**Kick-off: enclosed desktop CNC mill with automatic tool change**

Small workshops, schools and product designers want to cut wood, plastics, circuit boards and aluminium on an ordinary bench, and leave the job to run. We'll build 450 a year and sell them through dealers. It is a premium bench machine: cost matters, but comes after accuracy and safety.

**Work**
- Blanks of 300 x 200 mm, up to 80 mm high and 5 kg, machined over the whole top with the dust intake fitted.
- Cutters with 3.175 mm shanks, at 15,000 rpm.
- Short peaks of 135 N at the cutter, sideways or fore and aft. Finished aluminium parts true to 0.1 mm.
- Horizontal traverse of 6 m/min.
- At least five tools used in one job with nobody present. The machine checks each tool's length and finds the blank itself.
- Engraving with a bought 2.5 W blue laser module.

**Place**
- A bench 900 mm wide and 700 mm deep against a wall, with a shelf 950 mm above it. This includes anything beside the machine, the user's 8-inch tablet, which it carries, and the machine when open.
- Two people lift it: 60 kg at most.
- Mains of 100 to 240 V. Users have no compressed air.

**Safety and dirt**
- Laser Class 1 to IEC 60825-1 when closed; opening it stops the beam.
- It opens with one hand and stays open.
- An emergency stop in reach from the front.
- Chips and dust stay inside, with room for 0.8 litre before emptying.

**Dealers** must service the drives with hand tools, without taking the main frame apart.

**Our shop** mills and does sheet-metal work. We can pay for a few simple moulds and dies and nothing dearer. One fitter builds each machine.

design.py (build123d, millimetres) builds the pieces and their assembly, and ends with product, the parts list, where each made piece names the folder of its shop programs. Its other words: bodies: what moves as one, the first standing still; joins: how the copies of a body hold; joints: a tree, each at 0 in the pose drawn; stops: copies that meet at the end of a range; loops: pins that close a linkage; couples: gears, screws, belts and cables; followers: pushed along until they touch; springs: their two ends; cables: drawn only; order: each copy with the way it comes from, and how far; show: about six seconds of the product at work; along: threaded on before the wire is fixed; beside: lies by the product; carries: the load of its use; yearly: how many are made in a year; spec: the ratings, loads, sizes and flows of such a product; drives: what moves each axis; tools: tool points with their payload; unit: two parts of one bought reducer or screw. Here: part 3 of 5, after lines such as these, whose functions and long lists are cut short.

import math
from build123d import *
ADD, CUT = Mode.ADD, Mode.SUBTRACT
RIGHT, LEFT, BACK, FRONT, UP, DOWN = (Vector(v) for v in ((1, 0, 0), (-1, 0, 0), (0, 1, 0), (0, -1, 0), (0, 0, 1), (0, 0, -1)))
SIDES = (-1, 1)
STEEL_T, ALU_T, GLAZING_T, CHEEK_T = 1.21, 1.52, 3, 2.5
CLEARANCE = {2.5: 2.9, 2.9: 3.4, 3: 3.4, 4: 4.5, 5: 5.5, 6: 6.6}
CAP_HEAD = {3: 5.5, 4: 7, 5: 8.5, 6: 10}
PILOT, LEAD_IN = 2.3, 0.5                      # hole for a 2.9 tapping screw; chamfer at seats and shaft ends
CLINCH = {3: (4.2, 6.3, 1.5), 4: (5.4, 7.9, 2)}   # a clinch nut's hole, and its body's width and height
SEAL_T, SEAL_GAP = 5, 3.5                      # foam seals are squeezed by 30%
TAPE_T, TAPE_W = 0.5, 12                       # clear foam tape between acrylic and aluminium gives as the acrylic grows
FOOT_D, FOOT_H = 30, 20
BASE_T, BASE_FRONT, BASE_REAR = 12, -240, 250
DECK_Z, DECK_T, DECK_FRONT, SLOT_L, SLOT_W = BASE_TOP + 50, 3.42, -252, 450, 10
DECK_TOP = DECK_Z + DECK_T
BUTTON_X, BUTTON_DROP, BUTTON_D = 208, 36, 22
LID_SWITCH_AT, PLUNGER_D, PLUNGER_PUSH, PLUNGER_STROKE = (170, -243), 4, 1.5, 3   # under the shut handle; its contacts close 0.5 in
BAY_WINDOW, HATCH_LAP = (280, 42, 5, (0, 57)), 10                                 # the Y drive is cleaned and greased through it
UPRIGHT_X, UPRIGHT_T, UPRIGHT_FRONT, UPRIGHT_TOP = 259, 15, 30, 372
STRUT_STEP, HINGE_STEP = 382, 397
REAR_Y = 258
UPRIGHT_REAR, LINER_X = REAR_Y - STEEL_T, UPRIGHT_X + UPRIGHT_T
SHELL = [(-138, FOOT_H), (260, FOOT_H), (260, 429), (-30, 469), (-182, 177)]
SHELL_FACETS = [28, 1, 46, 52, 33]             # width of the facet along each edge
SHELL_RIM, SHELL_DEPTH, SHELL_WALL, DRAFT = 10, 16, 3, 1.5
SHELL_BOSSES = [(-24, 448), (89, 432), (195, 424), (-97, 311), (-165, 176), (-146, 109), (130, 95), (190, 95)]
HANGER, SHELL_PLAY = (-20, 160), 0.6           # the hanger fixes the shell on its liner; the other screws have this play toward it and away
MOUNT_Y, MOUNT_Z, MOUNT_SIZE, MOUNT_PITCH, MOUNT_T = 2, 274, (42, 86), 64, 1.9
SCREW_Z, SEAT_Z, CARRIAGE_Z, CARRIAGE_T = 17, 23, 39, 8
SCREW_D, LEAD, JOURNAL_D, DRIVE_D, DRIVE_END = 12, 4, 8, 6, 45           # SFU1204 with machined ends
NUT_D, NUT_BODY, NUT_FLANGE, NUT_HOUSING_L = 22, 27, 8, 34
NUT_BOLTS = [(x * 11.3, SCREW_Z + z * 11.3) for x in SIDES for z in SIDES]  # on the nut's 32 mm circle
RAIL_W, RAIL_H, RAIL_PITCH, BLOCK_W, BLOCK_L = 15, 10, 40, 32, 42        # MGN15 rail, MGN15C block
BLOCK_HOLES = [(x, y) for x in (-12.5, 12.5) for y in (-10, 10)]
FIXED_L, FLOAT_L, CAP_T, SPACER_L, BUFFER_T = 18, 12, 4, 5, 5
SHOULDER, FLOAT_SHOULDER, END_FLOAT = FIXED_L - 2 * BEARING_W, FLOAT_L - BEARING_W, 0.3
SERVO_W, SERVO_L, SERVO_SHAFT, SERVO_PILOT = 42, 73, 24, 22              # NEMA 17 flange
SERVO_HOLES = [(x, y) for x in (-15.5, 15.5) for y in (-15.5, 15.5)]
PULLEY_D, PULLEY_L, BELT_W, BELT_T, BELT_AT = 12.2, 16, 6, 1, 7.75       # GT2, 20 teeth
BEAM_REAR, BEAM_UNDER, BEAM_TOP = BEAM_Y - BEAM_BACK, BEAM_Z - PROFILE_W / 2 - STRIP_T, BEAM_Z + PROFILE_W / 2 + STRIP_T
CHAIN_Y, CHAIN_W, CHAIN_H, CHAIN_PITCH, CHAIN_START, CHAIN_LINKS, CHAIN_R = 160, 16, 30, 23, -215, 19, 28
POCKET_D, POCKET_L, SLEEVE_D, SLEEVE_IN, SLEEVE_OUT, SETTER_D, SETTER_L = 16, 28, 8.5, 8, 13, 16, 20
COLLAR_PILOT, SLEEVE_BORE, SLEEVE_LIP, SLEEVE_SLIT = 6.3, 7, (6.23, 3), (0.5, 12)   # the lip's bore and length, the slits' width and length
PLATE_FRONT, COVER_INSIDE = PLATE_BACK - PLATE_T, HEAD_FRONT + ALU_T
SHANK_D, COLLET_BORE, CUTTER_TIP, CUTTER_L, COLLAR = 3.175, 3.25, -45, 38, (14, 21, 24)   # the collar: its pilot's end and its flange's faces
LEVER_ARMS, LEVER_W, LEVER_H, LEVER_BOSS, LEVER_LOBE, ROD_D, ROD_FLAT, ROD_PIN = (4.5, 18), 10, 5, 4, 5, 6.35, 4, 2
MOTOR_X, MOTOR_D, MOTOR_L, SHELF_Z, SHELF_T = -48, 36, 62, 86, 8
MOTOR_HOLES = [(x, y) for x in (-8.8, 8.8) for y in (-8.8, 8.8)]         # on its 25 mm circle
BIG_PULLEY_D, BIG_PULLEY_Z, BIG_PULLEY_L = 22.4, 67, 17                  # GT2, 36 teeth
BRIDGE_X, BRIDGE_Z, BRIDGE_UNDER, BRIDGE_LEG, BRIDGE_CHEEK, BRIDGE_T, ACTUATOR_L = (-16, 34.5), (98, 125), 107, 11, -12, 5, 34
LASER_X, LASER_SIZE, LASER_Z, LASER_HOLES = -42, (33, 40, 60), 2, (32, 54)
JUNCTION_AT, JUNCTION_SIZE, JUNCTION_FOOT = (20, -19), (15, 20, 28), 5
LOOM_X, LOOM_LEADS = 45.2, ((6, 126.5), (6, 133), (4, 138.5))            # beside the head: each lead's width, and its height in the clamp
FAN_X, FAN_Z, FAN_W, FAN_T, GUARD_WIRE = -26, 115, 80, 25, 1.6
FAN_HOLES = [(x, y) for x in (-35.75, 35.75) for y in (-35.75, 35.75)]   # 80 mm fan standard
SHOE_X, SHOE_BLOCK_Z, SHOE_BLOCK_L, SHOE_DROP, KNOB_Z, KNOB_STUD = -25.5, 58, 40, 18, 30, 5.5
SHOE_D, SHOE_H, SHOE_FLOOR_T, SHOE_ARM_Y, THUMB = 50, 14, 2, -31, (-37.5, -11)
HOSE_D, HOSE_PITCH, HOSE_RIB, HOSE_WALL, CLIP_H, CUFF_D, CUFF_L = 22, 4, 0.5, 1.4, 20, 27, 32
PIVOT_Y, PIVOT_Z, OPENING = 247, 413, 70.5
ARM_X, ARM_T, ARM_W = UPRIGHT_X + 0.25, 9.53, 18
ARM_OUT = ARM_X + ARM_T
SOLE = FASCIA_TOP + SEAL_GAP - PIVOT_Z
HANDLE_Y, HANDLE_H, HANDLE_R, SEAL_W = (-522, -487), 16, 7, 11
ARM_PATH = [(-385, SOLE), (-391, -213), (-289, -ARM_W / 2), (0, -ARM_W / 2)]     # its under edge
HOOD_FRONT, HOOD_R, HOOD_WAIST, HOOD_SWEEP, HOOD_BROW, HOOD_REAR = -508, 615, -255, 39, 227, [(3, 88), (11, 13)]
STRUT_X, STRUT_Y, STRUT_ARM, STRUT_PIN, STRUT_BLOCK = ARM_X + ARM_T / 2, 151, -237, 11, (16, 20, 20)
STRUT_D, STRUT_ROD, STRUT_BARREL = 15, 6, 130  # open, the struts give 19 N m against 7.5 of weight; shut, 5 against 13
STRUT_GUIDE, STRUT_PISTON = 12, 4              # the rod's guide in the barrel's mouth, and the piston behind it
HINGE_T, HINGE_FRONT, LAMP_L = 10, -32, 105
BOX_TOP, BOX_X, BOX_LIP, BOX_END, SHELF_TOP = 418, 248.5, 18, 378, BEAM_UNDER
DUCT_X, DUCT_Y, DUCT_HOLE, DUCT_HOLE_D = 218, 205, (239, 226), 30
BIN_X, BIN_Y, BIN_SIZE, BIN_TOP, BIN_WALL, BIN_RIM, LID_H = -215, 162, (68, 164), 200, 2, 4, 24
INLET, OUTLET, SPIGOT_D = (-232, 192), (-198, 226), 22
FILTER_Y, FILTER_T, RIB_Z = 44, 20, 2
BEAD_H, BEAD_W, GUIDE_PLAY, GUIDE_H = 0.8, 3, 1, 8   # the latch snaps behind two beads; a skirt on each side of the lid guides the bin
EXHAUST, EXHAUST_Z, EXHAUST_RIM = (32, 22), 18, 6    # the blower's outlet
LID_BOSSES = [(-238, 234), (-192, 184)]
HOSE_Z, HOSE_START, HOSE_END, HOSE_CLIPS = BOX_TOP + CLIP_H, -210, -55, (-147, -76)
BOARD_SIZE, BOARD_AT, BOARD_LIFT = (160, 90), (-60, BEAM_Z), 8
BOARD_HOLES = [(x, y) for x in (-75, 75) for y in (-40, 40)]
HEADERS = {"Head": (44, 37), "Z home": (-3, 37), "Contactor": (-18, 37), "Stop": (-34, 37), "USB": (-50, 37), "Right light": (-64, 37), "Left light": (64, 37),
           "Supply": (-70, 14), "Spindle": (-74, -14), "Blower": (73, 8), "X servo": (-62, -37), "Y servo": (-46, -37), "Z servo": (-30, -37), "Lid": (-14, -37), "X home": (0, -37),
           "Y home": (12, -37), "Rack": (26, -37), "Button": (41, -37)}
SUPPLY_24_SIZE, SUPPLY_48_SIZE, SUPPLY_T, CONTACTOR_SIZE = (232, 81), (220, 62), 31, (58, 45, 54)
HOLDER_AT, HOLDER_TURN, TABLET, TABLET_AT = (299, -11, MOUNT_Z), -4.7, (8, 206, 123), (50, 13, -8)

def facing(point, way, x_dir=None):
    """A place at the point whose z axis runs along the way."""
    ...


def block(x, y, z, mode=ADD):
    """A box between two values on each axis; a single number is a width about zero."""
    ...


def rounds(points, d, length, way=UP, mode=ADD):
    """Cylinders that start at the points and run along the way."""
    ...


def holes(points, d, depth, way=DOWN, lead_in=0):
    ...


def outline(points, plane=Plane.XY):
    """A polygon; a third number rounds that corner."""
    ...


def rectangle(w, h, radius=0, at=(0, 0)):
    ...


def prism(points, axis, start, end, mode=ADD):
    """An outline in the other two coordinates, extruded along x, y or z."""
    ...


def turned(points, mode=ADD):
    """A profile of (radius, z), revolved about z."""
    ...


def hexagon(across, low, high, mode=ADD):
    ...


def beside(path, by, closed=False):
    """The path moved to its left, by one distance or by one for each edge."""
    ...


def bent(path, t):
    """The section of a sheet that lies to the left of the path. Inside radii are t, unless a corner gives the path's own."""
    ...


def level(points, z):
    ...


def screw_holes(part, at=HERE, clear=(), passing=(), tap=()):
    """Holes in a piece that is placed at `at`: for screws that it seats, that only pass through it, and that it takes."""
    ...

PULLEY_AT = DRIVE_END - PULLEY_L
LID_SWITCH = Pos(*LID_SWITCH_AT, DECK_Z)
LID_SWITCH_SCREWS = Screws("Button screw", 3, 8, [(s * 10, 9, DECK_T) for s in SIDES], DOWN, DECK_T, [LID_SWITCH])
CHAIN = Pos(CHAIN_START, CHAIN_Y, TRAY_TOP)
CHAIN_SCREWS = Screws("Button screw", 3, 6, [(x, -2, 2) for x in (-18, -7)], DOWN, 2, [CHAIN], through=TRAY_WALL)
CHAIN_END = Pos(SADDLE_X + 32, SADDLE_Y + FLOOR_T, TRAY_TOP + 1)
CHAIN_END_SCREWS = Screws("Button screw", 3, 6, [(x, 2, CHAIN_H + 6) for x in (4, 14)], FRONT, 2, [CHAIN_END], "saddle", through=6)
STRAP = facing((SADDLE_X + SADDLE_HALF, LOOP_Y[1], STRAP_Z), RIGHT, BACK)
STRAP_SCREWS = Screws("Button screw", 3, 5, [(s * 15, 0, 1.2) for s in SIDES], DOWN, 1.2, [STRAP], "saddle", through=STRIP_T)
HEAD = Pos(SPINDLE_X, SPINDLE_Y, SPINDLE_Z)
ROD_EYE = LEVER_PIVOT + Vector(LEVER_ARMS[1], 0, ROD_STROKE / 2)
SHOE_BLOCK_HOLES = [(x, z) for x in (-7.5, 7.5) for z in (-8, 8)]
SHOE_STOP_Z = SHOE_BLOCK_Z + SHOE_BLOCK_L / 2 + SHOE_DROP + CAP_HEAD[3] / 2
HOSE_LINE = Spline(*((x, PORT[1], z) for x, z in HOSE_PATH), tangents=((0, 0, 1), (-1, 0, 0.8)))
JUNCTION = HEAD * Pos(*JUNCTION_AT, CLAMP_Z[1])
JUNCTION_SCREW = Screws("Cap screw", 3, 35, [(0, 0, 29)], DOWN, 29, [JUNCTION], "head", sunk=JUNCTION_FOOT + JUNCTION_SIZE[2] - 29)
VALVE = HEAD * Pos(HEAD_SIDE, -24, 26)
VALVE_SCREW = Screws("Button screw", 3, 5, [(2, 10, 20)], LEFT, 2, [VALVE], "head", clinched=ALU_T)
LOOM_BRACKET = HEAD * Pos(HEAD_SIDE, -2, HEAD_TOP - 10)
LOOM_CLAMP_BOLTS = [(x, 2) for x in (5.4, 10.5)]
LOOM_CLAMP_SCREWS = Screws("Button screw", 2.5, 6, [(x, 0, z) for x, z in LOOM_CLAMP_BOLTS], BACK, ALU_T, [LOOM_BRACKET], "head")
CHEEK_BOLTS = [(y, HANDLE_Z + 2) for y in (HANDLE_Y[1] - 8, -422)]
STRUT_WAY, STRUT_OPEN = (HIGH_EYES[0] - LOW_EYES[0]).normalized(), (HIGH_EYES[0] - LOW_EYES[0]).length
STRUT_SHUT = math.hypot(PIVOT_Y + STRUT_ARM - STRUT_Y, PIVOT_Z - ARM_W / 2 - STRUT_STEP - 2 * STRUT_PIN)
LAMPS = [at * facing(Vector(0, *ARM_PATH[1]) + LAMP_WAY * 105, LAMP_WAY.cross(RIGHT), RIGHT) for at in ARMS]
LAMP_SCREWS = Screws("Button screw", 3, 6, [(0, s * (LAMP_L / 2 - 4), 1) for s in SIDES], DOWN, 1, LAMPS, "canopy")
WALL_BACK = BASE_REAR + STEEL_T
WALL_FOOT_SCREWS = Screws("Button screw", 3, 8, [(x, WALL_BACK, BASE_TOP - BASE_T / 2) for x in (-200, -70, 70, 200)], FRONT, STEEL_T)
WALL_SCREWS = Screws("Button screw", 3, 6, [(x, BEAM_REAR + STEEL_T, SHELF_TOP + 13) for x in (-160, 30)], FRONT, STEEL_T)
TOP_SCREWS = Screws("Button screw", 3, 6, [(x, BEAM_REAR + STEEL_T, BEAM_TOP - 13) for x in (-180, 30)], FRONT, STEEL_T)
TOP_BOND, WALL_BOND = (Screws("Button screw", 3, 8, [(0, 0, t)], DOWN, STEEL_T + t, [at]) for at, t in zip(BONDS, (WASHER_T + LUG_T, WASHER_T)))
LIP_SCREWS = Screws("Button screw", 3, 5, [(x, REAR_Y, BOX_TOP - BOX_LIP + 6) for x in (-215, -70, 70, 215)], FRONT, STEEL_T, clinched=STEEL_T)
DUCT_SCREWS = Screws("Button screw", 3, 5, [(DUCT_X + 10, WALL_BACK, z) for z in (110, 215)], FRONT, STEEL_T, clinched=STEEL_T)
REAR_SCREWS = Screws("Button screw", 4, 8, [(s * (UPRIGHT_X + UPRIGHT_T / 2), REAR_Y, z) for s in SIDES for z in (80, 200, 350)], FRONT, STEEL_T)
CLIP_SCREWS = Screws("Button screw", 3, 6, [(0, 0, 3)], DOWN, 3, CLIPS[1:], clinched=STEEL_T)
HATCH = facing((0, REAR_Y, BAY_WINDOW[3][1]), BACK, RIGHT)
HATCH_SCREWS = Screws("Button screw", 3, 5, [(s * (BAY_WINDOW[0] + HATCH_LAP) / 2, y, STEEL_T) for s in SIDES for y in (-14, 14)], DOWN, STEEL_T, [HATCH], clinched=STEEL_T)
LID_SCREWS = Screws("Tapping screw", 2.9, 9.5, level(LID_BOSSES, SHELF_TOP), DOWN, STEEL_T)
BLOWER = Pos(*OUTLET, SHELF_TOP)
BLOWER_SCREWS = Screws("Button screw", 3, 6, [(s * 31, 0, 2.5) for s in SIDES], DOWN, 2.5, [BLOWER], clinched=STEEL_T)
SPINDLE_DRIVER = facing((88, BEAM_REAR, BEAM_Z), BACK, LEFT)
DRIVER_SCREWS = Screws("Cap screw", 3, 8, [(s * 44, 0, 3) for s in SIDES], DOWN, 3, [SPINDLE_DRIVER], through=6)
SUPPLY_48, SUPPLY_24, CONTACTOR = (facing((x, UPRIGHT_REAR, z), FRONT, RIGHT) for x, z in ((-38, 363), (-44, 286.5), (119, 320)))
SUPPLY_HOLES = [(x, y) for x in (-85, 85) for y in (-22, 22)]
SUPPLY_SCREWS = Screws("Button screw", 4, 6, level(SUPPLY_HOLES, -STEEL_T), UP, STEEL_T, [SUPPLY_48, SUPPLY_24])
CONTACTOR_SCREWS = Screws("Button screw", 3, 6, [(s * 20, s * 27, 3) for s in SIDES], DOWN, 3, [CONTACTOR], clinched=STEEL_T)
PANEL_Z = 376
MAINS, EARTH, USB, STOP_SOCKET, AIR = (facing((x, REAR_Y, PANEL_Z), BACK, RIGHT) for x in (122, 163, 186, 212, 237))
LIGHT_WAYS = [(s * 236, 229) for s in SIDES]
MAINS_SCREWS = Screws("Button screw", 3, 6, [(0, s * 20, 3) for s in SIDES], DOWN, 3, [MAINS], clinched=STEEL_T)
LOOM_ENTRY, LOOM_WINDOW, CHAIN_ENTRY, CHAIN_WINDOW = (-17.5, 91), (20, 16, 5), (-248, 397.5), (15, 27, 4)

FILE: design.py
def shell_body(wall):
    """The faceted outside, or with a wall the room within."""
    rim, lean = SHELL_RIM - wall, math.tan(math.radians(DRAFT))
    facets = [max(f, wall + 1) for f in SHELL_FACETS]
    rows = [(0, wall), (rim, wall + rim * lean), (SHELL_DEPTH - wall, facets)]
    with BuildPart() as body:
        loft([outline(beside(SHELL, by, closed=True), Plane.YZ.offset(x)) for x, by in rows], ruled=True)
    return body.part


def make_right_shell():
    with BuildPart() as part:
        add(shell_body(0))
        add(shell_body(SHELL_WALL), mode=CUT)
        mounts = [(MOUNT_Y, MOUNT_Z + s * MOUNT_PITCH / 2) for s in SIDES]
        inserts = [facing((STEEL_T, y, z), RIGHT) for y, z in [*SHELL_BOSSES, HANGER]]
        with BuildPart():
            with Locations(*inserts, *(facing((7, y, z), RIGHT) for y, z in mounts)):
                Cone(3.5, 3.7, SHELL_DEPTH, align=(Align.CENTER, Align.CENTER, Align.MIN))
            with Locations(*inserts):
                Cylinder(2, 11, mode=CUT)                    # for heat-set inserts
                Cone(1.9, 1.65, SHELL_DEPTH, align=(Align.CENTER, Align.CENTER, Align.MIN), mode=CUT)
            add(shell_body(SHELL_WALL), mode=Mode.INTERSECT)
        holes([(SHELL_DEPTH, y, z) for y, z in mounts], PILOT, 9, LEFT)
    return part.part


def make_left_shell():
    with BuildPart() as part:
        add(mirror(make_right_shell(), Plane.YZ, mode=Mode.PRIVATE))
    return part.part


def mount_plate():
    prism(rectangle(*MOUNT_SIZE, 10), "z", 0, MOUNT_T)
    holes([(0, s * MOUNT_PITCH / 2, MOUNT_T) for s in SIDES], CLEARANCE[3], MOUNT_T)


def make_blanking_plate():
    with BuildPart() as part:
        mount_plate()
    return part.part


def make_rear_wall():
    """The chamber's back, folded forward as the floor of the electronics compartment."""
    under = SHELF_TOP - STEEL_T
    with BuildPart() as part:
        prism(bent([(BEAM_REAR, SHELF_TOP + 19), (BEAM_REAR, under), (BASE_REAR, under), (BASE_REAR, FOOT_H)], STEEL_T), "x", 0.5 - UPRIGHT_X, UPRIGHT_X - 0.5)
        holes(level([INLET, OUTLET], SHELF_TOP), SPIGOT_D + 1.5, STEEL_T)
        holes(level([DUCT_HOLE], SHELF_TOP), DUCT_HOLE_D, STEEL_T)
        prism(rectangle(*BAY_WINDOW), "y", BASE_REAR, WALL_BACK, CUT)
        screw_holes(part, clear=[WALL_FOOT_SCREWS, WALL_SCREWS, WALL_BOND, DUCT_SCREWS, LID_SCREWS], tap=[BLOWER_SCREWS])
    return part.part


def make_cable_duct():
    with BuildPart() as part:
        prism(bent([(DUCT_X + 16, BASE_REAR), (DUCT_X, BASE_REAR), (DUCT_X, DUCT_Y), (UPRIGHT_X - 0.5, DUCT_Y)], STEEL_T), "z", DECK_TOP + 0.3, SHELF_TOP - 3)
        screw_holes(part, tap=[DUCT_SCREWS])
    return part.part


HOSE_HOLE = 25.5


def make_top_cover():
    """It reaches from upright to upright and is folded down at both ends, so that neither chips nor a finger get in. Its rear lip backs the rear cover."""
    end, fold, hinge = UPRIGHT_X - 0.5, 2 * STEEL_T + 0.5, PIVOT_Y + HINGE_FRONT - 0.5
    with BuildPart() as part:
        prism(bent([(hinge, BOX_TOP), (BEAM_REAR, BOX_TOP), (BEAM_REAR, BEAM_TOP - 19)], STEEL_T), "x", fold - end, end - fold)
        block(2 * end, (BEAM_REAR, BEAM_REAR + STEEL_T), (BEAM_TOP - 19, BOX_TOP - fold))
        prism(bent([(UPRIGHT_REAR, BOX_TOP - BOX_LIP), (UPRIGHT_REAR, BOX_TOP), (hinge, BOX_TOP)], STEEL_T), "x", -BOX_X, BOX_X)
        prism(bent([(end, BOX_END), (end, BOX_TOP), (-end, BOX_TOP), (-end, BOX_END)], STEEL_T), "y", BEAM_REAR + fold, hinge)
        holes(level([INLET], BOX_TOP), HOSE_HOLE, STEEL_T)
        holes(level(LIGHT_WAYS, BOX_TOP), 6, STEEL_T)
        prism(rectangle(*CHAIN_WINDOW, CHAIN_ENTRY), "y", BEAM_REAR, BEAM_REAR + STEEL_T, CUT)
        screw_holes(part, clear=[TOP_SCREWS, TOP_BOND], tap=[CLIP_SCREWS, LIP_SCREWS])
    return part.part


def make_rear_cover():
    """With the blower's own vent, and a low and two high ones for the compartment."""
    top, step = BOX_TOP - STEEL_T, HINGE_STEP - 1
    with BuildPart() as part:
        half = [(LINER_X - 0.5, FOOT_H, 2), (LINER_X - 0.5, step, 2), (BOX_X, step), (BOX_X, top)]
        prism(half + [(-p[0], *p[1:]) for p in half[::-1]], "y", UPRIGHT_REAR, REAR_Y)
        with BuildSketch(Plane.XZ.offset(-REAR_Y)):
            for at, count, pitch, length in (((OUTLET[0], SHELF_TOP + EXHAUST_Z), 5, 6.5, EXHAUST[1]), ((150, 262), 17, 8, 30), ((-200, 368), 10, 8, 50), ((200, 330), 9, 8, 40)):
                with Locations(at), GridLocations(pitch, 1, count, 1):
                    SlotOverall(length, 4, rotation=90)
            with Locations((MAINS.position.X, PANEL_Z)):
                RectangleRounded(48, 28, 1)                  # IEC 60320 C14 module
        extrude(amount=STEEL_T, mode=CUT)
        prism(rectangle(*BAY_WINDOW), "y", UPRIGHT_REAR, REAR_Y, CUT)
        for at, d in ((STOP_SOCKET, 12.2), (USB, 16.2), (AIR, 12.2), (EARTH, 4)):
            holes([at.position], d, STEEL_T, FRONT)
        screw_holes(part, clear=[REAR_SCREWS, LIP_SCREWS, SUPPLY_SCREWS], tap=[MAINS_SCREWS, CONTACTOR_SCREWS, HATCH_SCREWS])
    return part.part


def make_service_hatch():
    with BuildPart() as part:
        prism(rectangle(BAY_WINDOW[0] + 2 * HATCH_LAP + 4, BAY_WINDOW[1] + HATCH_LAP, 4), "z", 0, STEEL_T)
        screw_holes(part, HATCH, clear=[HATCH_SCREWS])
    return part.part


EXHAUST_SEAL_T, EXHAUST_GAP = 3, 2
EXHAUST_FACE = UPRIGHT_REAR - EXHAUST_GAP - OUTLET[1]


def make_exhaust_seal():
    """Between the blower's outlet and its vent, so that no air from the bin gets into the compartment."""
    with BuildPart() as part:
        prism(rectangle(*(v + 2 * EXHAUST_RIM for v in EXHAUST), 3, (0, EXHAUST_Z)), "y", EXHAUST_FACE, EXHAUST_FACE + EXHAUST_SEAL_T)
        prism(rectangle(*EXHAUST, 2, (0, EXHAUST_Z)), "y", EXHAUST_FACE, EXHAUST_FACE + EXHAUST_SEAL_T, CUT)
    return part.part


def tapered(size, radius, low, high, grow, mode=ADD):
    """A rounded box whose sides lean out by `grow` from low to high."""
    loft([outline(rectangle(size[0] + 2 * g, size[1] + 2 * g, radius + g), Plane.XY.offset(z)) for z, g in ((low, 0), (high, grow))], ruled=True, mode=mode)


BIN_H, BIN_TAPER, RIM_T = BIN_TOP - SEAL_GAP - DECK_TOP, 3, 2.5
LIP_Y, LID_BEAD_Y, LATCH_W = -BIN_SIZE[1] / 2 - BIN_RIM - 8, 4 - BIN_SIZE[1] / 2, 44


def bead(y, z, way):
    """The section of a bead that begins at y and stands up or down from z: a long ramp for the latch to climb, and a steep flank behind."""
    return [(y, z), (y + 1.4, z + way * BEAD_H), (y + BEAD_W - 0.4, z + way * BEAD_H), (y + BEAD_W, z)]


def bin_room(mode=ADD):
    tapered([v - 2 * (BIN_TAPER + BIN_WALL) for v in BIN_SIZE], 3, BIN_WALL, BIN_H, BIN_TAPER, mode)


def make_dust_bin():
    with BuildPart() as part:
        tapered([v - 2 * BIN_TAPER for v in BIN_SIZE], 5, 0, BIN_H, BIN_TAPER)
        rear = BASE_REAR - BIN_Y - 0.3                       # the rim stops on the rear wall, and has a lip to pull by
        prism(rectangle(BIN_SIZE[0] + 2 * BIN_RIM, rear - LIP_Y, 6, (0, (rear + LIP_Y) / 2)), "z", BIN_H - RIM_T, BIN_H)
        chamfer(part.faces().sort_by(Axis.Z)[-1].outer_wire().edges(), SEAL_T - SEAL_GAP)   # it slides in under the lid's seal
        prism(bead(LIP_Y + 0.5, BIN_H - RIM_T, -1), "x", -LATCH_W / 2 - 2, LATCH_W / 2 + 2)
        bin_room(CUT)
    return part.part


LID_PORTS = [(x - BIN_X, y - BIN_Y) for x, y in (INLET, OUTLET)]
SPIGOT_TOP = SHELF_TOP - BIN_TOP + 8


def cones(points, low, high, d, mode=ADD):
    """Posts that narrow upward by their draft, to d."""
    with Locations(*level(points, low)):
        Cone(d / 2 + (high - low) * math.tan(math.radians(1)), d / 2, high - low, align=(Align.CENTER, Align.CENTER, Align.MIN), mode=mode)


def lid_room(mode=ADD):
    tapered([v - 2 * BIN_WALL for v in BIN_SIZE], 6, 0, LID_H - BIN_WALL, -0.6, mode)
    cones(LID_PORTS, LID_H - BIN_WALL, SPIGOT_TOP, SPIGOT_D - 2 * BIN_WALL, mode)


def make_bin_lid():
    under = SHELF_TOP - STEEL_T - BIN_TOP
    bosses = [(x - BIN_X, y - BIN_Y) for x, y in LID_BOSSES]
    with BuildPart() as part:
        tapered(BIN_SIZE, 8, 0, LID_H, -0.6)
        inner, end = BIN_SIZE[0] / 2 + BIN_RIM + GUIDE_PLAY / 2, BIN_SIZE[1] / 2 + BIN_RIM
        prism(rectangle(2 * inner + 5, 2 * end, 3), "z", 0, RIM_T)
        for s in SIDES:                                      # the skirts, thinned to a lead-in at the front
            skirt = lambda draft: [(s * (inner + x + side * draft), y) for x, side, y in ((1.3, 1, 4 - end + draft), (0, 1, 16 - end), (0, 1, end - 4 - draft), (2.3, -1, end - 4 - draft), (2.3, -1, 4 - end + draft))]
            loft([outline(skirt(draft), Plane.XY.offset(z)) for z, draft in ((0, 0), (-GUIDE_H, 0.15))], ruled=True)
        prism(bead(LID_BEAD_Y, LID_H, 1), "x", -LATCH_W / 2 - 2, LATCH_W / 2 + 2)
        cones(LID_PORTS, LID_H, SPIGOT_TOP, SPIGOT_D)
        cones(bosses, LID_H, under, 6)
        lid_room(CUT)
        rib = [(FILTER_Y - 1.3, RIB_Z), (FILTER_Y - 0.3, RIB_Z), (FILTER_Y, LID_H - BIN_WALL), (FILTER_Y - 1.6, LID_H - BIN_WALL)]
        prism(rib, "x", BIN_WALL / 2 - BIN_SIZE[0] / 2, BIN_SIZE[0] / 2 - BIN_WALL / 2)   # grips the filter
        with Locations(*level(bosses, (LID_H + under) / 2)):
            Cone(PILOT / 2 - 0.12, PILOT / 2 + 0.03, under - LID_H, mode=CUT)
    return part.part


def make_bin_seal():
    """Stuck under the lid's rim."""
    with BuildPart() as part:
        prism(rectangle(*(v + 2 * BIN_RIM for v in BIN_SIZE), 6), "z", -SEAL_T, 0)
        prism(rectangle(*(v - 2 * BIN_WALL for v in BIN_SIZE), 5), "z", -SEAL_T, 0, CUT)
    return part.part


RISER_TUBE = (25, 1.2)


def make_inlet_tube():
    with BuildPart() as part:
        rounds([(0, 0, 0)], RISER_TUBE[0], BOX_TOP + 4 - SHELF_TOP)
        holes([(0, 0, 0)], RISER_TUBE[0] - 2 * RISER_TUBE[1], BOX_TOP + 4 - SHELF_TOP, UP)
    return part.part


def make_controller_board():
    with BuildPart() as part:
        prism(rectangle(*BOARD_SIZE, 3), "z", 0, 1.6)
        holes(level(BOARD_HOLES, 1.6), 3.2, 1.6)
        holes([(HEADERS["Supply"][0] + 3.18, HEADERS["Supply"][1] + s * 10.87, 1.6) for s in SIDES], 3, 1.6)   # pegs of the Mega-Fit plug
    return part.part


# ---------------------------------------------------------------- bought parts, modelled simply


def make_screw(kind, d, length):
    head, high, key = {"Cap screw": (CAP_HEAD.get(d), d, {3: 2.5, 4: 3, 5: 4, 6: 5}.get(d)), "Button screw": (1.9 * d, 0.55 * d, {2.5: 1.5, 3: 2, 4: 2.5}.get(d)),
                       "Set screw": (d, 0, 1.5), "Tapping screw": (5.5, 2.4, 0)}[kind]
    r, h = d / 2, head / 2
    tip = [(0, -length), (0.3, -length), (r, 0.8 * d - length)] if kind == "Tapping screw" else [(0, -length), (0.77 * r, -length), (r, 0.12 * d - length)]
    top = {"Cap screw": [(h, 0), (h, 0.9 * high), (0.9 * h, high)], "Button screw": [(h, 0), (h, 0.15 * high), (0.88 * h, 0.45 * high), (0.45 * h, high)],
           "Set screw": [], "Tapping screw": [(h, 0), (h, 1.4), (1.8, high)]}[kind]
    with BuildPart() as part:
        turned([*tip, (r, 0), *top, (0, high)])
        with BuildSketch(Plane.XY.offset(high)):
            if key:
                RegularPolygon(key / 2, 6, major_radius=False)
            else:
                Rectangle(3, 0.7)
                Rectangle(0.7, 3)
        extrude(amount=-(0.55 * high or 1.5), mode=CUT)
    return part.part


def make_ring(bore, outside, width):
    with BuildPart() as part:
        rounds([(0, 0, 0)], outside, width)
        holes([(0, 0, 0)], bore, width, UP)
    return part.part


def make_nut(d, across, high):
    with BuildPart() as part:
        hexagon(across, 0, high)
        holes([(0, 0, 0)], d, high, UP)
    return part.part


def make_standoff(length):
    with BuildPart() as part:
        hexagon(5.5, 0, length)
        rounds([(0, 0, 0)], 3, 6, DOWN)
        holes([(0, 0, length)], 3, 6)
    return part.part


def make_clinch_nut(d):
    shank, body, high = CLINCH[d]
    with BuildPart() as part:
        turned([(d / 2, -0.9), (shank / 2, -0.9), (shank / 2, 0), (body / 2, 0), (body / 2, high), (d / 2, high)])
    return part.part


def make_foot():
    with BuildPart() as part:
        turned([(5.5, -FOOT_H), (FOOT_D / 2 - 3, -FOOT_H, 2), (FOOT_D / 2, 0), (2.75, 0), (2.75, -6), (5.5, -6)])
    return part.part


def rail_section(w, h, play=0):
    """A profile rail with a ball groove in each flank."""
    half = [(w / 2 + play, -play), (w / 2 + play, 0.55 * h - play), (w / 2 - 1 + play, 0.65 * h), (w / 2 + play, 0.75 * h + play), (w / 2 + play, h + play)]
    return half + [(-x, z) for x, z in half[::-1]]


def make_rail(drive):
    with BuildPart() as part:
        prism(rail_section(RAIL_W, RAIL_H), "y", -drive.rail / 2, drive.rail / 2)
        holes([(0, y, RAIL_H) for y in drive.rail_holes], 3.5, RAIL_H)
        holes([(0, y, RAIL_H) for y in drive.rail_holes], 6, 4.5)
    return part.part


def make_rail_block():
    with BuildPart() as part:
        block(BLOCK_W, BLOCK_L - 14, (4, CARRIAGE_Z - SEAT_Z))
        block(BLOCK_W - 1, BLOCK_L, (4.3, CARRIAGE_Z - SEAT_Z - 0.5))    # end caps with their wipers
        prism(rail_section(RAIL_W, RAIL_H, 0.03), "y", -BLOCK_L, BLOCK_L, CUT)
        holes(level(BLOCK_HOLES, CARRIAGE_Z - SEAT_Z), 3, 4)
    return part.part


JOURNAL_END = FIXED_L + SPACER_L + 5


def make_ball_screw(drive):
    """Along z from the inner face of the fixed support; its ball track isn't drawn."""
    r, j, e, far = SCREW_D / 2, JOURNAL_D / 2, DRIVE_D / 2, -drive.length - FLOAT_SHOULDER + END_FLOAT
    groove = -drive.length - FLOAT_L - END_FLOAT
    with BuildPart() as part:
        turned([(0, groove - 2.5), (j - LEAD_IN, groove - 2.5), (j, groove - 2), (j, groove - 0.75), (3, groove - 0.75), (3, groove), (j, groove), (j, far), (r, far),
                (r, SHOULDER), (j, SHOULDER), (j, JOURNAL_END), (e, JOURNAL_END), (e, DRIVE_END - LEAD_IN), (e - LEAD_IN, DRIVE_END), (0, DRIVE_END)])
        block((e - 0.5, e), DRIVE_D, (PULLEY_AT, DRIVE_END), CUT)
    return part.part


def make_e_clip(groove, outside, mouth):
    """DIN 6799."""
    with BuildPart() as part:
        add(make_ring(groove, outside, 0.7))
        block((0, outside), mouth, (0, 0.7), CUT)
    return part.part


def make_ball_nut():
    with BuildPart() as part:
        rounds([(0, 0, SCREW_Z)], 42, NUT_FLANGE, FRONT)
        block(42, (-NUT_FLANGE, 0), (SCREW_Z - 15, SCREW_Z + 15), Mode.INTERSECT)
        rounds([(0, 0, SCREW_Z)], NUT_D - 0.04, NUT_BODY, BACK)
        holes([(0, -NUT_FLANGE, SCREW_Z)], SCREW_D + 0.1, NUT_FLANGE + NUT_BODY, BACK)
        holes([(x, 0, z) for x, z in NUT_BOLTS], CLEARANCE[4], NUT_FLANGE, FRONT)
    return part.part


def motor_frame(length):
    """A NEMA 17 case behind its flange, which lies at z = 0."""
    block(SERVO_W, SERVO_W, (-length, 0))
    with BuildSketch(Plane.XY.offset(-length)) as corners:
        Rectangle(54, 54, rotation=45)
    extrude(corners.sketch, length, mode=Mode.INTERSECT)
    rounds([(0, 0, 0)], SERVO_PILOT, 2)
    holes(level(SERVO_HOLES, 0), 3, 6)


def make_servo():
    with BuildPart() as part:
        motor_frame(SERVO_L)
        holes([(0, 0, 2)], 5.06, 42)
    return part.part


def make_motor_shaft(inside, outside):
    with BuildPart() as part:
        turned([(0, -inside), (2.5, -inside), (2.5, outside - LEAD_IN), (2.5 - LEAD_IN, outside), (0, outside)])
        block((2, 3), 5, (outside - 17, outside), CUT)
    return part.part


def make_coupling():
    with BuildPart() as part:
        turned([(3, -12.5), (9.5, -12.5), (9.5, -4), (8.5, -4), (8.5, 4), (9.5, 4), (9.5, 12.5), (2.5, 12.5), (2.5, 0), (3, 0)])
    return part.part


def make_pulley(bore, d, outer_flange=True):
    """GT2, without its teeth; simplified. One pulley of each pair lacks its outer flange, so that the belt slides on from the end."""
    r, flange = d / 2, d / 2 + 1.9
    with BuildPart() as part:
        rounds([(0, 0, 0)], 16, 6)
        end = [(r, 14.5), (flange, 14.5), (flange, PULLEY_L)] if outer_flange else [(r, PULLEY_L - LEAD_IN), (r - LEAD_IN, PULLEY_L)]
        turned([(0, 6), (flange, 6), (flange, 7), (r, 7), *end, (0, PULLEY_L)])
        holes([(0, 0, 0)], bore, PULLEY_L, UP)
        holes([(0, 0, 3.5)], 3, 8, RIGHT)
    return part.part


def make_big_pulley(bore, outer_flange=True):
    """GT2, without its 36 teeth."""
    r = BIG_PULLEY_D / 2
    with BuildPart() as part:
        end = [(13, 9.5), (13, 10.5)] if outer_flange else []
        turned([(bore / 2, 0), (7.75, 0), (7.75, 1.5), (13, 1.5), (13, 2.5), (r, 2.5), (r, 9.5), *end, (10, 10.5), (10, BIG_PULLEY_L), (bore / 2, BIG_PULLEY_L)])
        holes([(0, 0, 13.5)], 3, 10, RIGHT)
    return part.part


def make_belt(d, far_d, centres):
    """From one pulley's axis toward -x."""
    lean = math.asin((d - far_d) / 2 / centres)
    with BuildPart() as part:
        with BuildSketch():
            for t, mode in ((BELT_T, ADD), (0, CUT)):
                ends = [(x - r * math.sin(lean), r * math.cos(lean), x + s * r) for x, r, s in ((0, d / 2 + t, 1), (-centres, far_d / 2 + t, -1))]
                with BuildLine():
                    for x, y, tip in ends:
                        ThreePointArc((x, -y), (tip, 0), (x, y))
                    for s in SIDES:
                        Line(*((x, s * y) for x, y, _ in ends))
                make_face(mode=mode)
        extrude(amount=BELT_W)
    return part.part


def make_sensor():
    with BuildPart() as part:
        block(8, (-7, 13), (0, 6))
        holes([(0, 0, 0)], CLEARANCE[3], 6, UP)
        holes([(0, 0, 6)], 6, 3.5)
    return part.part


def make_lid_switch():
    """It hangs under the deck."""
    with BuildPart() as part:
        block(30, (-6, 14), (-24, 0))
        holes([(0, 0, 0)], PLUNGER_D + 0.06, 12 + PLUNGER_STROKE + 1)
        holes([(0, 0, -8)], PLUNGER_D + 2.4, 2 + PLUNGER_STROKE)   # the room that ends the plunger's stroke
        screw_holes(part, LID_SWITCH, tap=[LID_SWITCH_SCREWS])
    return part.part


def make_plunger():
    r, top = PLUNGER_D / 2, PIVOT_Z + SOLE + PLUNGER_PUSH - DECK_Z
    with BuildPart() as part:
        turned([(0, -12), (r, -12), (r, -10), (r + 1, -10), (r + 1, -8), (r, -8), (r, top, 1.5), (0, top)])
    return part.part


def make_loom_clamp():
    """Behind the loom bracket's front."""
    at = (HEAD.inverse() * LOOM_BRACKET).position
    with BuildPart() as part:
        block((3.2, 14.2), (ALU_T, ALU_T + 8), (LOOM_LEADS[0][1] - 5 - at.Z, 6))
        for d, z in LOOM_LEADS:
            holes([(LOOM_X - at.X, 0, z - at.Z)], d + 0.1, 12, BACK)
        holes([(x, ALU_T, z) for x, z in LOOM_CLAMP_BOLTS], LOOM_CLAMP_SCREWS.d, 8, BACK)
    return part.part


def make_strap():
    with BuildPart() as part:
        block(38, 8, (0, 1.2))
        prism(rectangle(21, 15, 3, (0.75, 0)), "y", -4, 4)
        prism(rectangle(18.6, 12.6, 1.8, (0.75, 0)), "y", -4, 4, CUT)
        block(38, 8, (-8, 0), CUT)
        screw_holes(part, STRAP, clear=[STRAP_SCREWS])
    return part.part


def make_dock():
    r = POCKET_D / 2 - 0.03
    with BuildPart() as part:
        turned([(0, -POCKET_L), (r, -POCKET_L), (r, 0), (12, 0), (12, 1.5), (11.5, 2), (6.6, 2), (6.1, 1.5), (6.1, -7), (2.5, -7), (2.5, -22), (0, -22)])
    return part.part


def make_probe():
    """From the ball of its stylus; its shank is a cutter's."""
    with BuildPart() as part:
        turned([(0, 0), (1, 0, 0.9), (1, 14), (6, 14), (6, 22), (8, 22), (8, 44, 2), (4, 44), (4, 47), (SHANK_D / 2, 47), (SHANK_D / 2, 61), (0, 61)])
    return part.part


def make_lead_clip():
    with BuildPart() as part:
        block((-4, 10), 8, (0, 6.5))
        holes([(0, 0, 0)], 3, 6.5, UP)
        holes([(6.5, -4, 3.3)], 4, 8, BACK)
    return part.part


def make_setter():
    with BuildPart() as part:
        turned([(0, -SETTER_L), (SETTER_D / 2 - 0.03, -SETTER_L), (SETTER_D / 2 - 0.03, 0), (2.5, 0), (2.5, 5), (5, 5), (5, SLEEVE_OUT, 0.5), (0, SLEEVE_OUT)])
    return part.part


def make_button():
    with BuildPart() as part:
        turned([(0, -32), (9, -32), (9, -18), (BUTTON_D / 2, -18), (BUTTON_D / 2, 0), (12.5, 0), (12.5, 0.8), (10.5, 2), (9.3, 2), (9.3, 1), (8, 1), (8, 2), (0, 2)])
    return part.part


def make_chain():
    """The run that lies on the tray, on its side: two rows of link plates with two crossbars to each link, and the fixed end's foot."""
    length = CHAIN_PITCH * CHAIN_LINKS
    with BuildPart() as part:
        for z in (0, CHAIN_H - 3):
            block((0, length), CHAIN_W, (z, z + 3))
        with Locations(*((CHAIN_PITCH * k + 6, s * (CHAIN_W / 2 - 1), CHAIN_H / 2) for k in range(CHAIN_LINKS) for s in SIDES)):
            Box(12, 2, CHAIN_H)
        with Locations(*((CHAIN_PITCH * k + 17.5, s * CHAIN_W / 2, CHAIN_H / 2) for k in range(CHAIN_LINKS) for s in SIDES)):
            Box(1, 3, CHAIN_H, mode=CUT)
        block((-24, 0), CHAIN_W, (0, 2))
        screw_holes(part, CHAIN, clear=[CHAIN_SCREWS])
    return part.part


BEND_Y = CHAIN_Y - CHAIN_R

def make_chain_end():
    """The bend and its bracket, which go with the saddle."""
    centre, inner = (0, BEND_Y - CHAIN_END.position.Y), CHAIN_R - CHAIN_W / 2
    with BuildPart() as part:
        for z, high, outer in ((0, 2, inner + CHAIN_W), (0, CHAIN_H - 1, inner + 2), (CHAIN_H - 3, 2, inner + CHAIN_W)):
            with BuildSketch(Plane.XY.offset(z)):
                with Locations(centre):
                    Circle(outer)
                    Circle(inner, mode=CUT)
                Rectangle(60, centre[1] + inner - 1, align=(Align.MIN, Align.MIN), mode=Mode.INTERSECT)
            extrude(amount=high)
        block((0, 18), (0, 2), (0, CHAIN_H + 10))
        block((0, 10), (0, 6), (0, 2))
        screw_holes(part, CHAIN_END, clear=[CHAIN_END_SCREWS])
    return part.part


def make_junction():
    with BuildPart() as part:
        rounds([(0, 0, 0)], 8, JUNCTION_FOOT)
        block(*JUNCTION_SIZE[:2], (JUNCTION_FOOT, JUNCTION_FOOT + JUNCTION_SIZE[2]))
        screw_holes(part, JUNCTION, clear=[JUNCTION_SCREW])
    return part.part


def make_spindle_motor():
    with BuildPart() as part:
        turned([(2.53, 2), (6.5, 2), (6.5, 0), (MOTOR_D / 2, 0), (MOTOR_D / 2, 2 - MOTOR_L), (MOTOR_D / 2 - 2, -MOTOR_L), (0, -MOTOR_L), (0, -50), (2.53, -50)])
        holes(level(MOTOR_HOLES, 0), 3, 6)
    return part.part


def make_actuator():
    with BuildPart() as part:
        motor_frame(ACTUATOR_L)
        holes([(0, 0, 2)], ROD_D + 0.06, ACTUATOR_L + 2)
    return part.part


def make_actuator_rod():
    """A lead screw, without its thread; the lever's fork keeps it from turning."""
    eye = BRIDGE_Z[1] - ROD_EYE.Z
    with BuildPart() as part:
        rounds([(0, 0, 1 - ACTUATOR_L)], ROD_D, ACTUATOR_L + eye + 1.2)
        for s in SIDES:
            block(ROD_D, (s * ROD_FLAT / 2, s * ROD_D), (eye - 4, eye + 3), CUT)
        holes([(0, -ROD_D, eye)], ROD_PIN - 0.02, 2 * ROD_D, BACK)
    return part.part


def make_cutter():
    r, pilot, (end, under, top) = SHANK_D / 2, COLLAR_PILOT / 2, COLLAR
    with BuildPart() as part:
        turned([(0, 0), (r, 0), (r, end), (pilot - 1, end), (pilot, end + 1), (pilot, under), (4, under), (4, top), (r, top), (r, CUTTER_L - 0.3), (r - 0.3, CUTTER_L), (0, CUTTER_L)])
        block((0, r), (0, r), (0, 12), CUT)                  # its flute
    return part.part


def make_laser():
    w, deep, h = LASER_SIZE
    with BuildPart() as part:
        block(w, (PLATE_FRONT - deep, PLATE_FRONT), (0, h))
        rounds([(0, 0, 0)], 20, 9, DOWN)
        holes([(0, 0, -9)], 8, 6, UP)
        holes([(0, PLATE_FRONT, z - LASER_Z) for z in LASER_HOLES], 3, 7, FRONT)
    return part.part


def make_fan():
    with BuildPart() as part:
        prism(rectangle(FAN_W, FAN_W, 4), "z", 0, FAN_T)
        holes([(0, 0, 0)], FAN_W - 3, FAN_T, UP)
        for x, y in ((FAN_W - 1, 3), (3, FAN_W - 1)):
            block(x, y, (0, 2.5))
        rounds([(0, 0, 0)], 32, 3)
        rounds([(0, 0, 0)], 8, 15)
        holes(level(FAN_HOLES, 0), CLEARANCE[4], FAN_T, UP)
    return part.part


def make_fan_rotor():
    with BuildPart() as part:
        rounds([(0, 0, 3.2)], 32, 20)
        with PolarLocations(0, 7), Locations((25, 0, 13)):
            Box(22, 21, 1, rotation=(42, 0, 0))
        rounds([(0, 0, 0)], FAN_W - 5, FAN_T, mode=Mode.INTERSECT)
        holes([(0, 0, 0)], 8.06, 15.1, UP)
    return part.part


def make_fan_guard():
    r = GUARD_WIRE / 2
    with BuildPart() as part:
        with Locations((0, 0, 2.6 * r)):
            for radius in (9, 16, 23, 30, 37):
                Torus(radius, r)
        for x, y in FAN_HOLES:
            way = Vector(x, y).normalized()
            rounds([way * 4 + UP * 1.2 * r], GUARD_WIRE * 0.95, Vector(x, y).length - 7, way)
        for s in SIDES:                                      # the spokes are two wires, each bent near the middle
            with BuildSketch(Plane(Vector(s, s).normalized() * 4 + UP * 1.2 * r, z_dir=(s, s, 0))):
                Circle(r * 0.95)
            revolve(axis=Axis((0, s * 4 * math.sqrt(2), 0), DOWN), revolution_arc=90)
        rounds(level(FAN_HOLES, 0), 8.5, GUARD_WIRE)
        holes(level(FAN_HOLES, 0), CLEARANCE[4], 3, UP)
        holes(level(FAN_HOLES, GUARD_WIRE), 8, 2, UP)
    return part.part


SHOE_RAIL_ENDS = (-18, SHOE_STOP_Z + 5)


def shoe_rail_section(play=0):
    return [(x, -z) for x, z in rail_section(9, 6.5, play)]


def make_shoe_rail():
    with BuildPart() as part:
        prism(shoe_rail_section(), "z", *SHOE_RAIL_ENDS)
        holes([(0, -6.5, z) for z in (-10, 10)], 3.5, 6.5, BACK)
        holes([(0, -6.5, z) for z in (-10, 10)], 6, 3.5, BACK)
        holes([(0, -6.5, SHOE_STOP_Z)], 3, 6.5, BACK)
    return part.part


def make_shoe_block():
    with BuildPart() as part:
        block(20, (-10, -2), SHOE_BLOCK_L)
        prism(shoe_rail_section(0.03), "z", -SHOE_BLOCK_L, SHOE_BLOCK_L, CUT)
        holes([(x, -10, z) for x, z in SHOE_BLOCK_HOLES], 3, 3, BACK)
    return part.part


def make_knob(d, high, stud, collar=0):
    """A round head on an M4 stud. The lock knob's collar meets the cover before a strong hand can dish it."""
    top = collar + high
    with BuildPart() as part:
        turned([(0, -stud), (1.6, -stud), (2, 0.4 - stud), (2, 0), *([(5, 0), (5, collar)] if collar else []), (d / 2, collar), (d / 2, top, min(2, high / 4)),
                (2.5, top), (2.5, top - 0.5), (0, top - 0.5)])
    return part.part


def make_hanger():
    with BuildPart() as part:
        turned([(0, -5), (1.15, -5), (1.5, -4.6), (1.5, 0), (4.5, 0), (4.5, 2), (2.5, 2), (2.5, 11), (3.5, 11), (3.5, 13), (0, 13)])
    return part.part


def make_brush():
    with BuildPart() as part:
        turned(rectangle(3, 3, at=(SHOE_D / 2 - 2, -1.5)))
        with PolarLocations(SHOE_D / 2 - 2, 40), Locations((0, 0, -8.5)):
            Box(1.6, 2.2, 13)
    return part.part


def corrugated(line):
    """The hose along a line, rib by rib, from end to end."""
    count = 2 * round(line.length / HOSE_PITCH)
    rings = lambda radius, steps: [Wire.make_circle(radius(k), Plane(line @ (k / steps), x_dir=BACK, z_dir=line % (k / steps))) for k in range(steps + 1)]
    add(Solid.make_loft(rings(lambda k: HOSE_D / 2 - HOSE_RIB * (k % 2), count), ruled=True))
    add(Solid.make_loft(rings(lambda k: HOSE_D / 2 - HOSE_WALL, 24)), mode=CUT)


def make_head_hose():
    """The length that is clipped to the head; the arch beyond it flexes."""
    with BuildPart() as part:
        corrugated(HOSE_LINE)
        rounds([HOSE_LINE @ 0], HOSE_D, SHOE_DROP + 3, DOWN)
        holes([HOSE_LINE @ 0], HOSE_D - 2 * HOSE_WALL, SHOE_DROP + 3)
    return part.part


STRETCH = 1.4                                  # of a rubber socket on its pipe


def make_cuff():
    """Stretched onto the shoe; the hose slides in it when the shoe drops."""
    r, tight, loose = CUFF_D / 2, (HOSE_D - STRETCH) / 2, HOSE_D / 2 + 0.2
    with BuildPart() as part:
        turned([(tight, 0), (r, 0), (r, 14), (r - 0.5, 14.5), (r - 0.5, CUFF_L), (loose, CUFF_L), (loose, 10), (tight, 10)])
    return part.part


def make_rear_hose():
    count = round((HOSE_END - HOSE_START) / HOSE_PITCH) * 2
    with BuildPart() as part:
        ribs = [(HOSE_D / 2 - HOSE_RIB * (k % 2), k * HOSE_PITCH / 2) for k in range(count + 1)]
        turned([(HOSE_D / 2 - HOSE_WALL, 0), *ribs, (HOSE_D / 2 - HOSE_WALL, ribs[-1][1])])
    return part.part


def make_elbow():
    """Its origin is where the two axes cross; the sockets look down and to the right."""
    bend, reach = 15, HOSE_START - INLET[0] + 13
    with BuildPart() as part:
        with BuildSketch(Plane.XY.offset(-bend)):
            Circle(13.5)
            Circle(9, mode=CUT)
        revolve(axis=Axis((bend, 0, -bend), BACK), revolution_arc=90)
        rounds([(0, 0, -bend)], 29, CLIP_H - bend, DOWN)
        rounds([(bend, 0, 0)], 28, reach - bend, RIGHT)
        holes([(0, 0, -CLIP_H)], RISER_TUBE[0] - STRETCH, 4, UP)
        holes([(0, 0, -CLIP_H)], 18, CLIP_H - bend, UP)
        holes([(reach, 0, 0)], HOSE_D - STRETCH, 13, LEFT)
        holes([(reach, 0, 0)], 18, reach - bend, LEFT)
    return part.part


def make_hose_clip():
    with BuildPart() as part:
        block(9, 14, (0, CLIP_H - 8))
        rounds([(-4, 0, CLIP_H)], HOSE_D + 5, 8, RIGHT)
        holes([(-4.5, 0, CLIP_H)], HOSE_D + 0.3, 9, RIGHT)
        block(9, 16, (CLIP_H, CLIP_H + HOSE_D), CUT)
        holes([(0, 0, 3)], 6.2, CLIP_H, UP)
        holes([(0, 0, 0)], CLEARANCE[3], 3, UP)
    return part.part


def make_valve():
    with BuildPart() as part:
        block((0, 2), (4, 16), (5, 26))
        block((0, 11), (-22, 16), (-5, 6))
        rounds([(5.5, -16, 6)], 9, 10)
        knee = Vector(-16, -17, 0)                           # the nozzle passes in front of the cover, and is aimed at the cutter
        rounds([knee], 4, 17, RIGHT)
        with Locations(knee):
            Sphere(2.3)
        rounds([knee], 3.6, 30, (HEAD * Pos(0, 0, CUTTER_TIP)).position - (VALVE * Pos(knee)).position)
        holes([(5.5, -16, 16)], 4.2, 8)
        holes([(5.5, -22, 0.5)], 4, 5, BACK)
        screw_holes(part, VALVE, clear=[VALVE_SCREW])
    return part.part


def make_valve_knob():
    with BuildPart() as part:
        turned([(0, -5), (2, -5), (2, 0), (5.5, 0), (5.5, 8, 1.5), (0, 8)])
    return part.part


def strut_eye(z):
    w = STRUT_BLOCK[0] / 2 - 0.3
    rounds([(-w / 2, 0, z)], 10, w, RIGHT)
    holes([(-w / 2, 0, z)], 5.06, w, RIGHT)


def make_strut_barrel():
    """From its eye along z; the bore's two ends stop the piston."""
    r, piston = STRUT_D / 2, STRUT_BARREL - STRUT_GUIDE
    floor = piston - STRUT_PISTON - (STRUT_OPEN - STRUT_SHUT + 3)
    with BuildPart() as part:
        turned([(0, 3), (3, 3), (3, 14), (r, 14), (r, STRUT_BARREL - 20), (r - 0.5, STRUT_BARREL - 19), (r, STRUT_BARREL - 18), (r, STRUT_BARREL, 1), (STRUT_ROD / 2 + 0.03, STRUT_BARREL),
                (STRUT_ROD / 2 + 0.03, piston), (6, piston), (6, floor), (0, floor)])
        strut_eye(0)
    return part.part


def make_strut_rod():
    piston = STRUT_BARREL - STRUT_GUIDE
    with BuildPart() as part:
        turned([(0, piston - STRUT_PISTON), (5.97, piston - STRUT_PISTON), (5.97, piston), (STRUT_ROD / 2, piston), (STRUT_ROD / 2, STRUT_OPEN - 3), (0, STRUT_OPEN - 3)])
        strut_eye(STRUT_OPEN)
    return part.part


def make_dowel(d, length, lead_in=LEAD_IN):
    with BuildPart() as part:
        turned([(0, 0), (d / 2 - lead_in, 0), (d / 2, lead_in), (d / 2, length - lead_in), (d / 2 - lead_in, length), (0, length)])
    return part.part


CLIP_SEAT = STRUT_BLOCK[0] + 0.1


def make_clevis_pin():
    """From under its head."""
    r, end = 2.48, CLIP_SEAT + 1.75
    with BuildPart() as part:
        turned([(0, -1), (4, -1), (4, 0), (r, 0), (r, CLIP_SEAT), (2, CLIP_SEAT), (2, CLIP_SEAT + 0.75), (r, CLIP_SEAT + 0.75), (r, end - 0.3), (r - 0.3, end), (0, end)])
    return part.part


def make_shoulder_screw():
    """ISO 7379, 8 x 10 with M6; the origin is at its shoulder."""
    with BuildPart() as part:
        turned([(0, -9.5), (2.4, -9.5), (3, -8.9), (3, 0), (3.98, 0), (3.98, 10), (6.5, 10), (6.5, 15), (6, 15.5), (0, 15.5)])
        hexagon(4, 12.5, 15.5, CUT)
    return part.part


def make_lamp():
    with BuildPart() as part:
        prism(rectangle(ARM_T - 0.5, LAMP_L, 2), "z", 0, 1)
        prism(rectangle(ARM_T - 2, LAMP_L - 16, 2), "z", 1, 2.5)
        screw_holes(part, LAMPS[0], clear=[LAMP_SCREWS])
    return part.part


PILE_T = 2.4


def make_pile_strip():
    """Its pile wipes the liner beside the arm, and is bent over by 0.2."""
    path = [(ARM_PATH[0][0], SOLE + 5), *ARM_PATH[1:3], (-14, ARM_PATH[3][1])]
    with BuildPart() as part:
        prism(beside(path, 5) + beside(path, 16)[::-1], "x", -PILE_T / 2, PILE_T / 2)
    return part.part


def make_cheek_tape():
    """It runs along the middle of the arm's outer face, and the cheek's screws pierce it."""
    rim = (ARM_W - TAPE_W) / 2
    under, over = (beside([*ARM_PATH[:3], (-14, ARM_PATH[3][1])], by) for by in (rim, rim + TAPE_W))
    low, high = SOLE + rim, SOLE + rim + TAPE_W
    with BuildPart() as part:
        prism([(HOOD_FRONT, low), (under[0][0], low), *under[1:], *over[:0:-1], (over[0][0], high), (HOOD_FRONT, high)], "x", -TAPE_T / 2, TAPE_T / 2)
        holes([(TAPE_T / 2, y, z) for y, z in CHEEK_BOLTS], CLEARANCE[4], TAPE_T, LEFT)
    return part.part


def make_hood_tape():
    with BuildPart() as part:
        block(2 * ARM_OUT, (HOOD_FRONT, HOOD_FRONT + GLAZING_T), (SOLE + HANDLE_H, SOLE + HANDLE_H + TAPE_T))
    return part.part


def make_bumper():
    with BuildPart() as part:
        turned([(0, -3), (5, -3, 1.5), (5, 0), (0, 0)])
    return part.part


KNUCKLE_D, KNUCKLE_L, KNUCKLES_L = 13, 27, 50


def make_holder_base():
    axis = (HOLDER_AT[1] - MOUNT_Y, HOLDER_AT[0] - LINER_X - SHELL_DEPTH)
    with BuildPart() as part:
        mount_plate()
        for s in SIDES:
            rounds([(axis[0], s * KNUCKLES_L / 2, axis[1])], KNUCKLE_D, (KNUCKLES_L - KNUCKLE_L) / 2, FRONT * s)
            block((axis[0] - 3, axis[0] + 8), (s * KNUCKLE_L / 2, s * KNUCKLES_L / 2), (0, axis[1] - 3))
        rounds([(axis[0], -KNUCKLES_L / 2, axis[1])], 6, KNUCKLES_L, BACK)
    return part.part


CLAMP_BACK = TABLET_AT[0] - TABLET[0] / 2 - 7


def make_holder_arm():
    with BuildPart() as part:
        rounds([(0, 0, -KNUCKLE_L / 2)], KNUCKLE_D, KNUCKLE_L)
        prism([(0, -2), (CLAMP_BACK, TABLET_AT[1] - 6), (CLAMP_BACK, TABLET_AT[1] + 6), (0, 3)], "z", -11, 11)
        holes([(0, 0, -KNUCKLE_L / 2)], 6, KNUCKLE_L, UP)
    return part.part


def make_holder_clamp():
    """About the tablet's middle."""
    t, _, h = TABLET
    with BuildPart() as part:
        prism(rectangle(t + 10, h + 14, 5, (-2, 0)), "y", -42, 42)
        block(t, 90, h, CUT)
        block((0, t + 5), 90, h - 3, CUT)
        for s in SIDES:
            block((-t - 7, -t / 2), (s * 22, s * 45), h + 14, CUT)
    return part.part


SCREEN = (176, 115)


def make_tablet():
    t, w, h = TABLET
    with BuildPart() as part:
        prism(rectangle(w, h, 8), "x", -t / 2, t / 2)
        fillet([*part.faces().sort_by(Axis.X)[0].edges(), *part.faces().sort_by(Axis.X)[-1].edges()], 1.5)
        block((t / 2 - 0.8, t / 2), *SCREEN, CUT)
        block(3, (-w / 2, 3 - w / 2), (10, 19), CUT)         # charging socket
        holes([(0, -w / 2, -46)], 3.5, 5, BACK)
        holes([(0, -w / 2, -17 + 2.2 * k) for k in range(9)], 1.2, 1, BACK)
    return part.part


def make_screen():
    with BuildPart() as part:
        block((TABLET[0] / 2 - 0.8, TABLET[0] / 2), *SCREEN)
    return part.part


def make_bin_latch():
    """Pushed on from the front, one barb snaps behind the bead on the lid and the other behind the bead under the bin's lip."""
    wall, under = -BIN_SIZE[1] / 2, -SEAL_GAP - RIM_T
    low, high, hook, barb = under - BEAD_H, LID_H + BEAD_H, LIP_Y + 0.5 + BEAD_W, LID_BEAD_Y + BEAD_W
    with BuildPart() as part:
        prism([(LIP_Y - 2.5, low - 2, 2), (hook + 3, low - 2), (hook + 3, low), (hook + 1, under), (hook, under), (hook - 0.4, low), (LIP_Y, low), (LIP_Y, RIM_T + 0.3), (wall - 1, RIM_T + 0.3),
               (wall - 1, high), (barb - 0.4, high), (barb, LID_H), (barb + 1, LID_H), (barb + 3, high), (barb + 3, high + 1.5), (wall - 3, high + 1.5, 2), (wall - 3, 5), (LIP_Y - 2.5, 5, 2)],
              "x", -LATCH_W / 2, LATCH_W / 2)
    return part.part


def make_blower():
    """Closed but for its inlet below and one outlet to the rear."""
    z = (EXHAUST_Z - EXHAUST[1] / 2, EXHAUST_Z + EXHAUST[1] / 2)
    with BuildPart() as part:
        turned([(0, 0), (27, 0), (27, 34), (18, 42), (18, 75), (0, 75)])
        prism(rectangle(*(v + 2 * EXHAUST_RIM for v in EXHAUST), 3, (0, EXHAUST_Z)), "y", 0, EXHAUST_FACE)
        for s in SIDES:
            block((s * 25, s * 35), 9, (0, 2.5))
        holes([(0, 0, 0)], SPIGOT_D + 0.6, z[1], UP)
        holes([(0, 0, 0)], SPIGOT_D + 3.4, 2.7, UP)          # squeezes the O-ring on the lid's spigot by 20%
        block(EXHAUST[0], (0, EXHAUST_FACE), z, CUT)
        screw_holes(part, BLOWER, clear=[BLOWER_SCREWS])
    return part.part


def make_supply(size):
    with BuildPart() as part:
        block(*size, (0, SUPPLY_T))
        block((size[0] / 2 - 16, size[0] / 2), size[1], (14, SUPPLY_T), CUT)    # the terminal strip
        holes(level(SUPPLY_HOLES, 0), 4, 5.5, UP)
    return part.part


def make_contactor():
    length, wide, high = CONTACTOR_SIZE
    with BuildPart() as part:
        block(length, wide, (0, high - 10))
        block(length - 24, wide, (0, high))
        block(length - 8, wide + 18, (0, 3))
        screw_holes(part, CONTACTOR, clear=[CONTACTOR_SCREWS])
    return part.part


def make_spindle_driver():
    with BuildPart() as part:
        block(96, 60, (0, 3))
        block(78, 60, (0, 25))
        screw_holes(part, SPINDLE_DRIVER, clear=[DRIVER_SCREWS])
    return part.part


def make_mains_inlet():
    with BuildPart() as part:
        prism(rectangle(58, 49, 4), "z", 0, 3)
        block(47.4, 27.4, (-20, 0))
        block((-20, 4), 18, (-12, 3), CUT)
        block((9, 20), 18, (3, 6))                           # its switch
        screw_holes(part, MAINS, clear=[MAINS_SCREWS])
    return part.part


def make_socket(d):
    """A round panel socket with a fine thread."""
    with BuildPart() as part:
        turned([(0, -14), (d / 2, -14), (d / 2, 0), (d / 2 + 2, 0), (d / 2 + 2, 2), (d / 2 - 2, 2), (d / 2 - 2, -6), (0, -6)])
    return part.part


def make_stud():
    with BuildPart() as part:
        turned([(0, 0), (2, 0), (2, 9.5), (1.55, 10), (0, 10)])
    return part.part


def make_stop_box():
    with BuildPart() as part:
        prism(rectangle(56, 56, 6), "z", 0, 45)
        holes([(0, 0, 45)], 16, 10)
    return part.part


def make_stop_button():
    with BuildPart() as part:
        turned([(0, 35), (8, 35), (8, 55), (16, 55), (16, 65, 6), (0, 65)])
    return part.part


def make_grommet(hole, wall, lip):
    """Sits in a wall that lies on z = 0."""
    r = hole / 2
    with BuildPart() as part:
        turned([(r - lip, -lip), (r + lip, -lip), (r + lip, 0), (r, 0), (r, wall), (r + lip, wall), (r + lip, wall + lip), (r - lip, wall + lip)])
    return part.part


def make_insert():
    with BuildPart() as part:
        turned([(1.5, -4), (2, -4), (2, 0), (1.5, 0)])
    return part.part
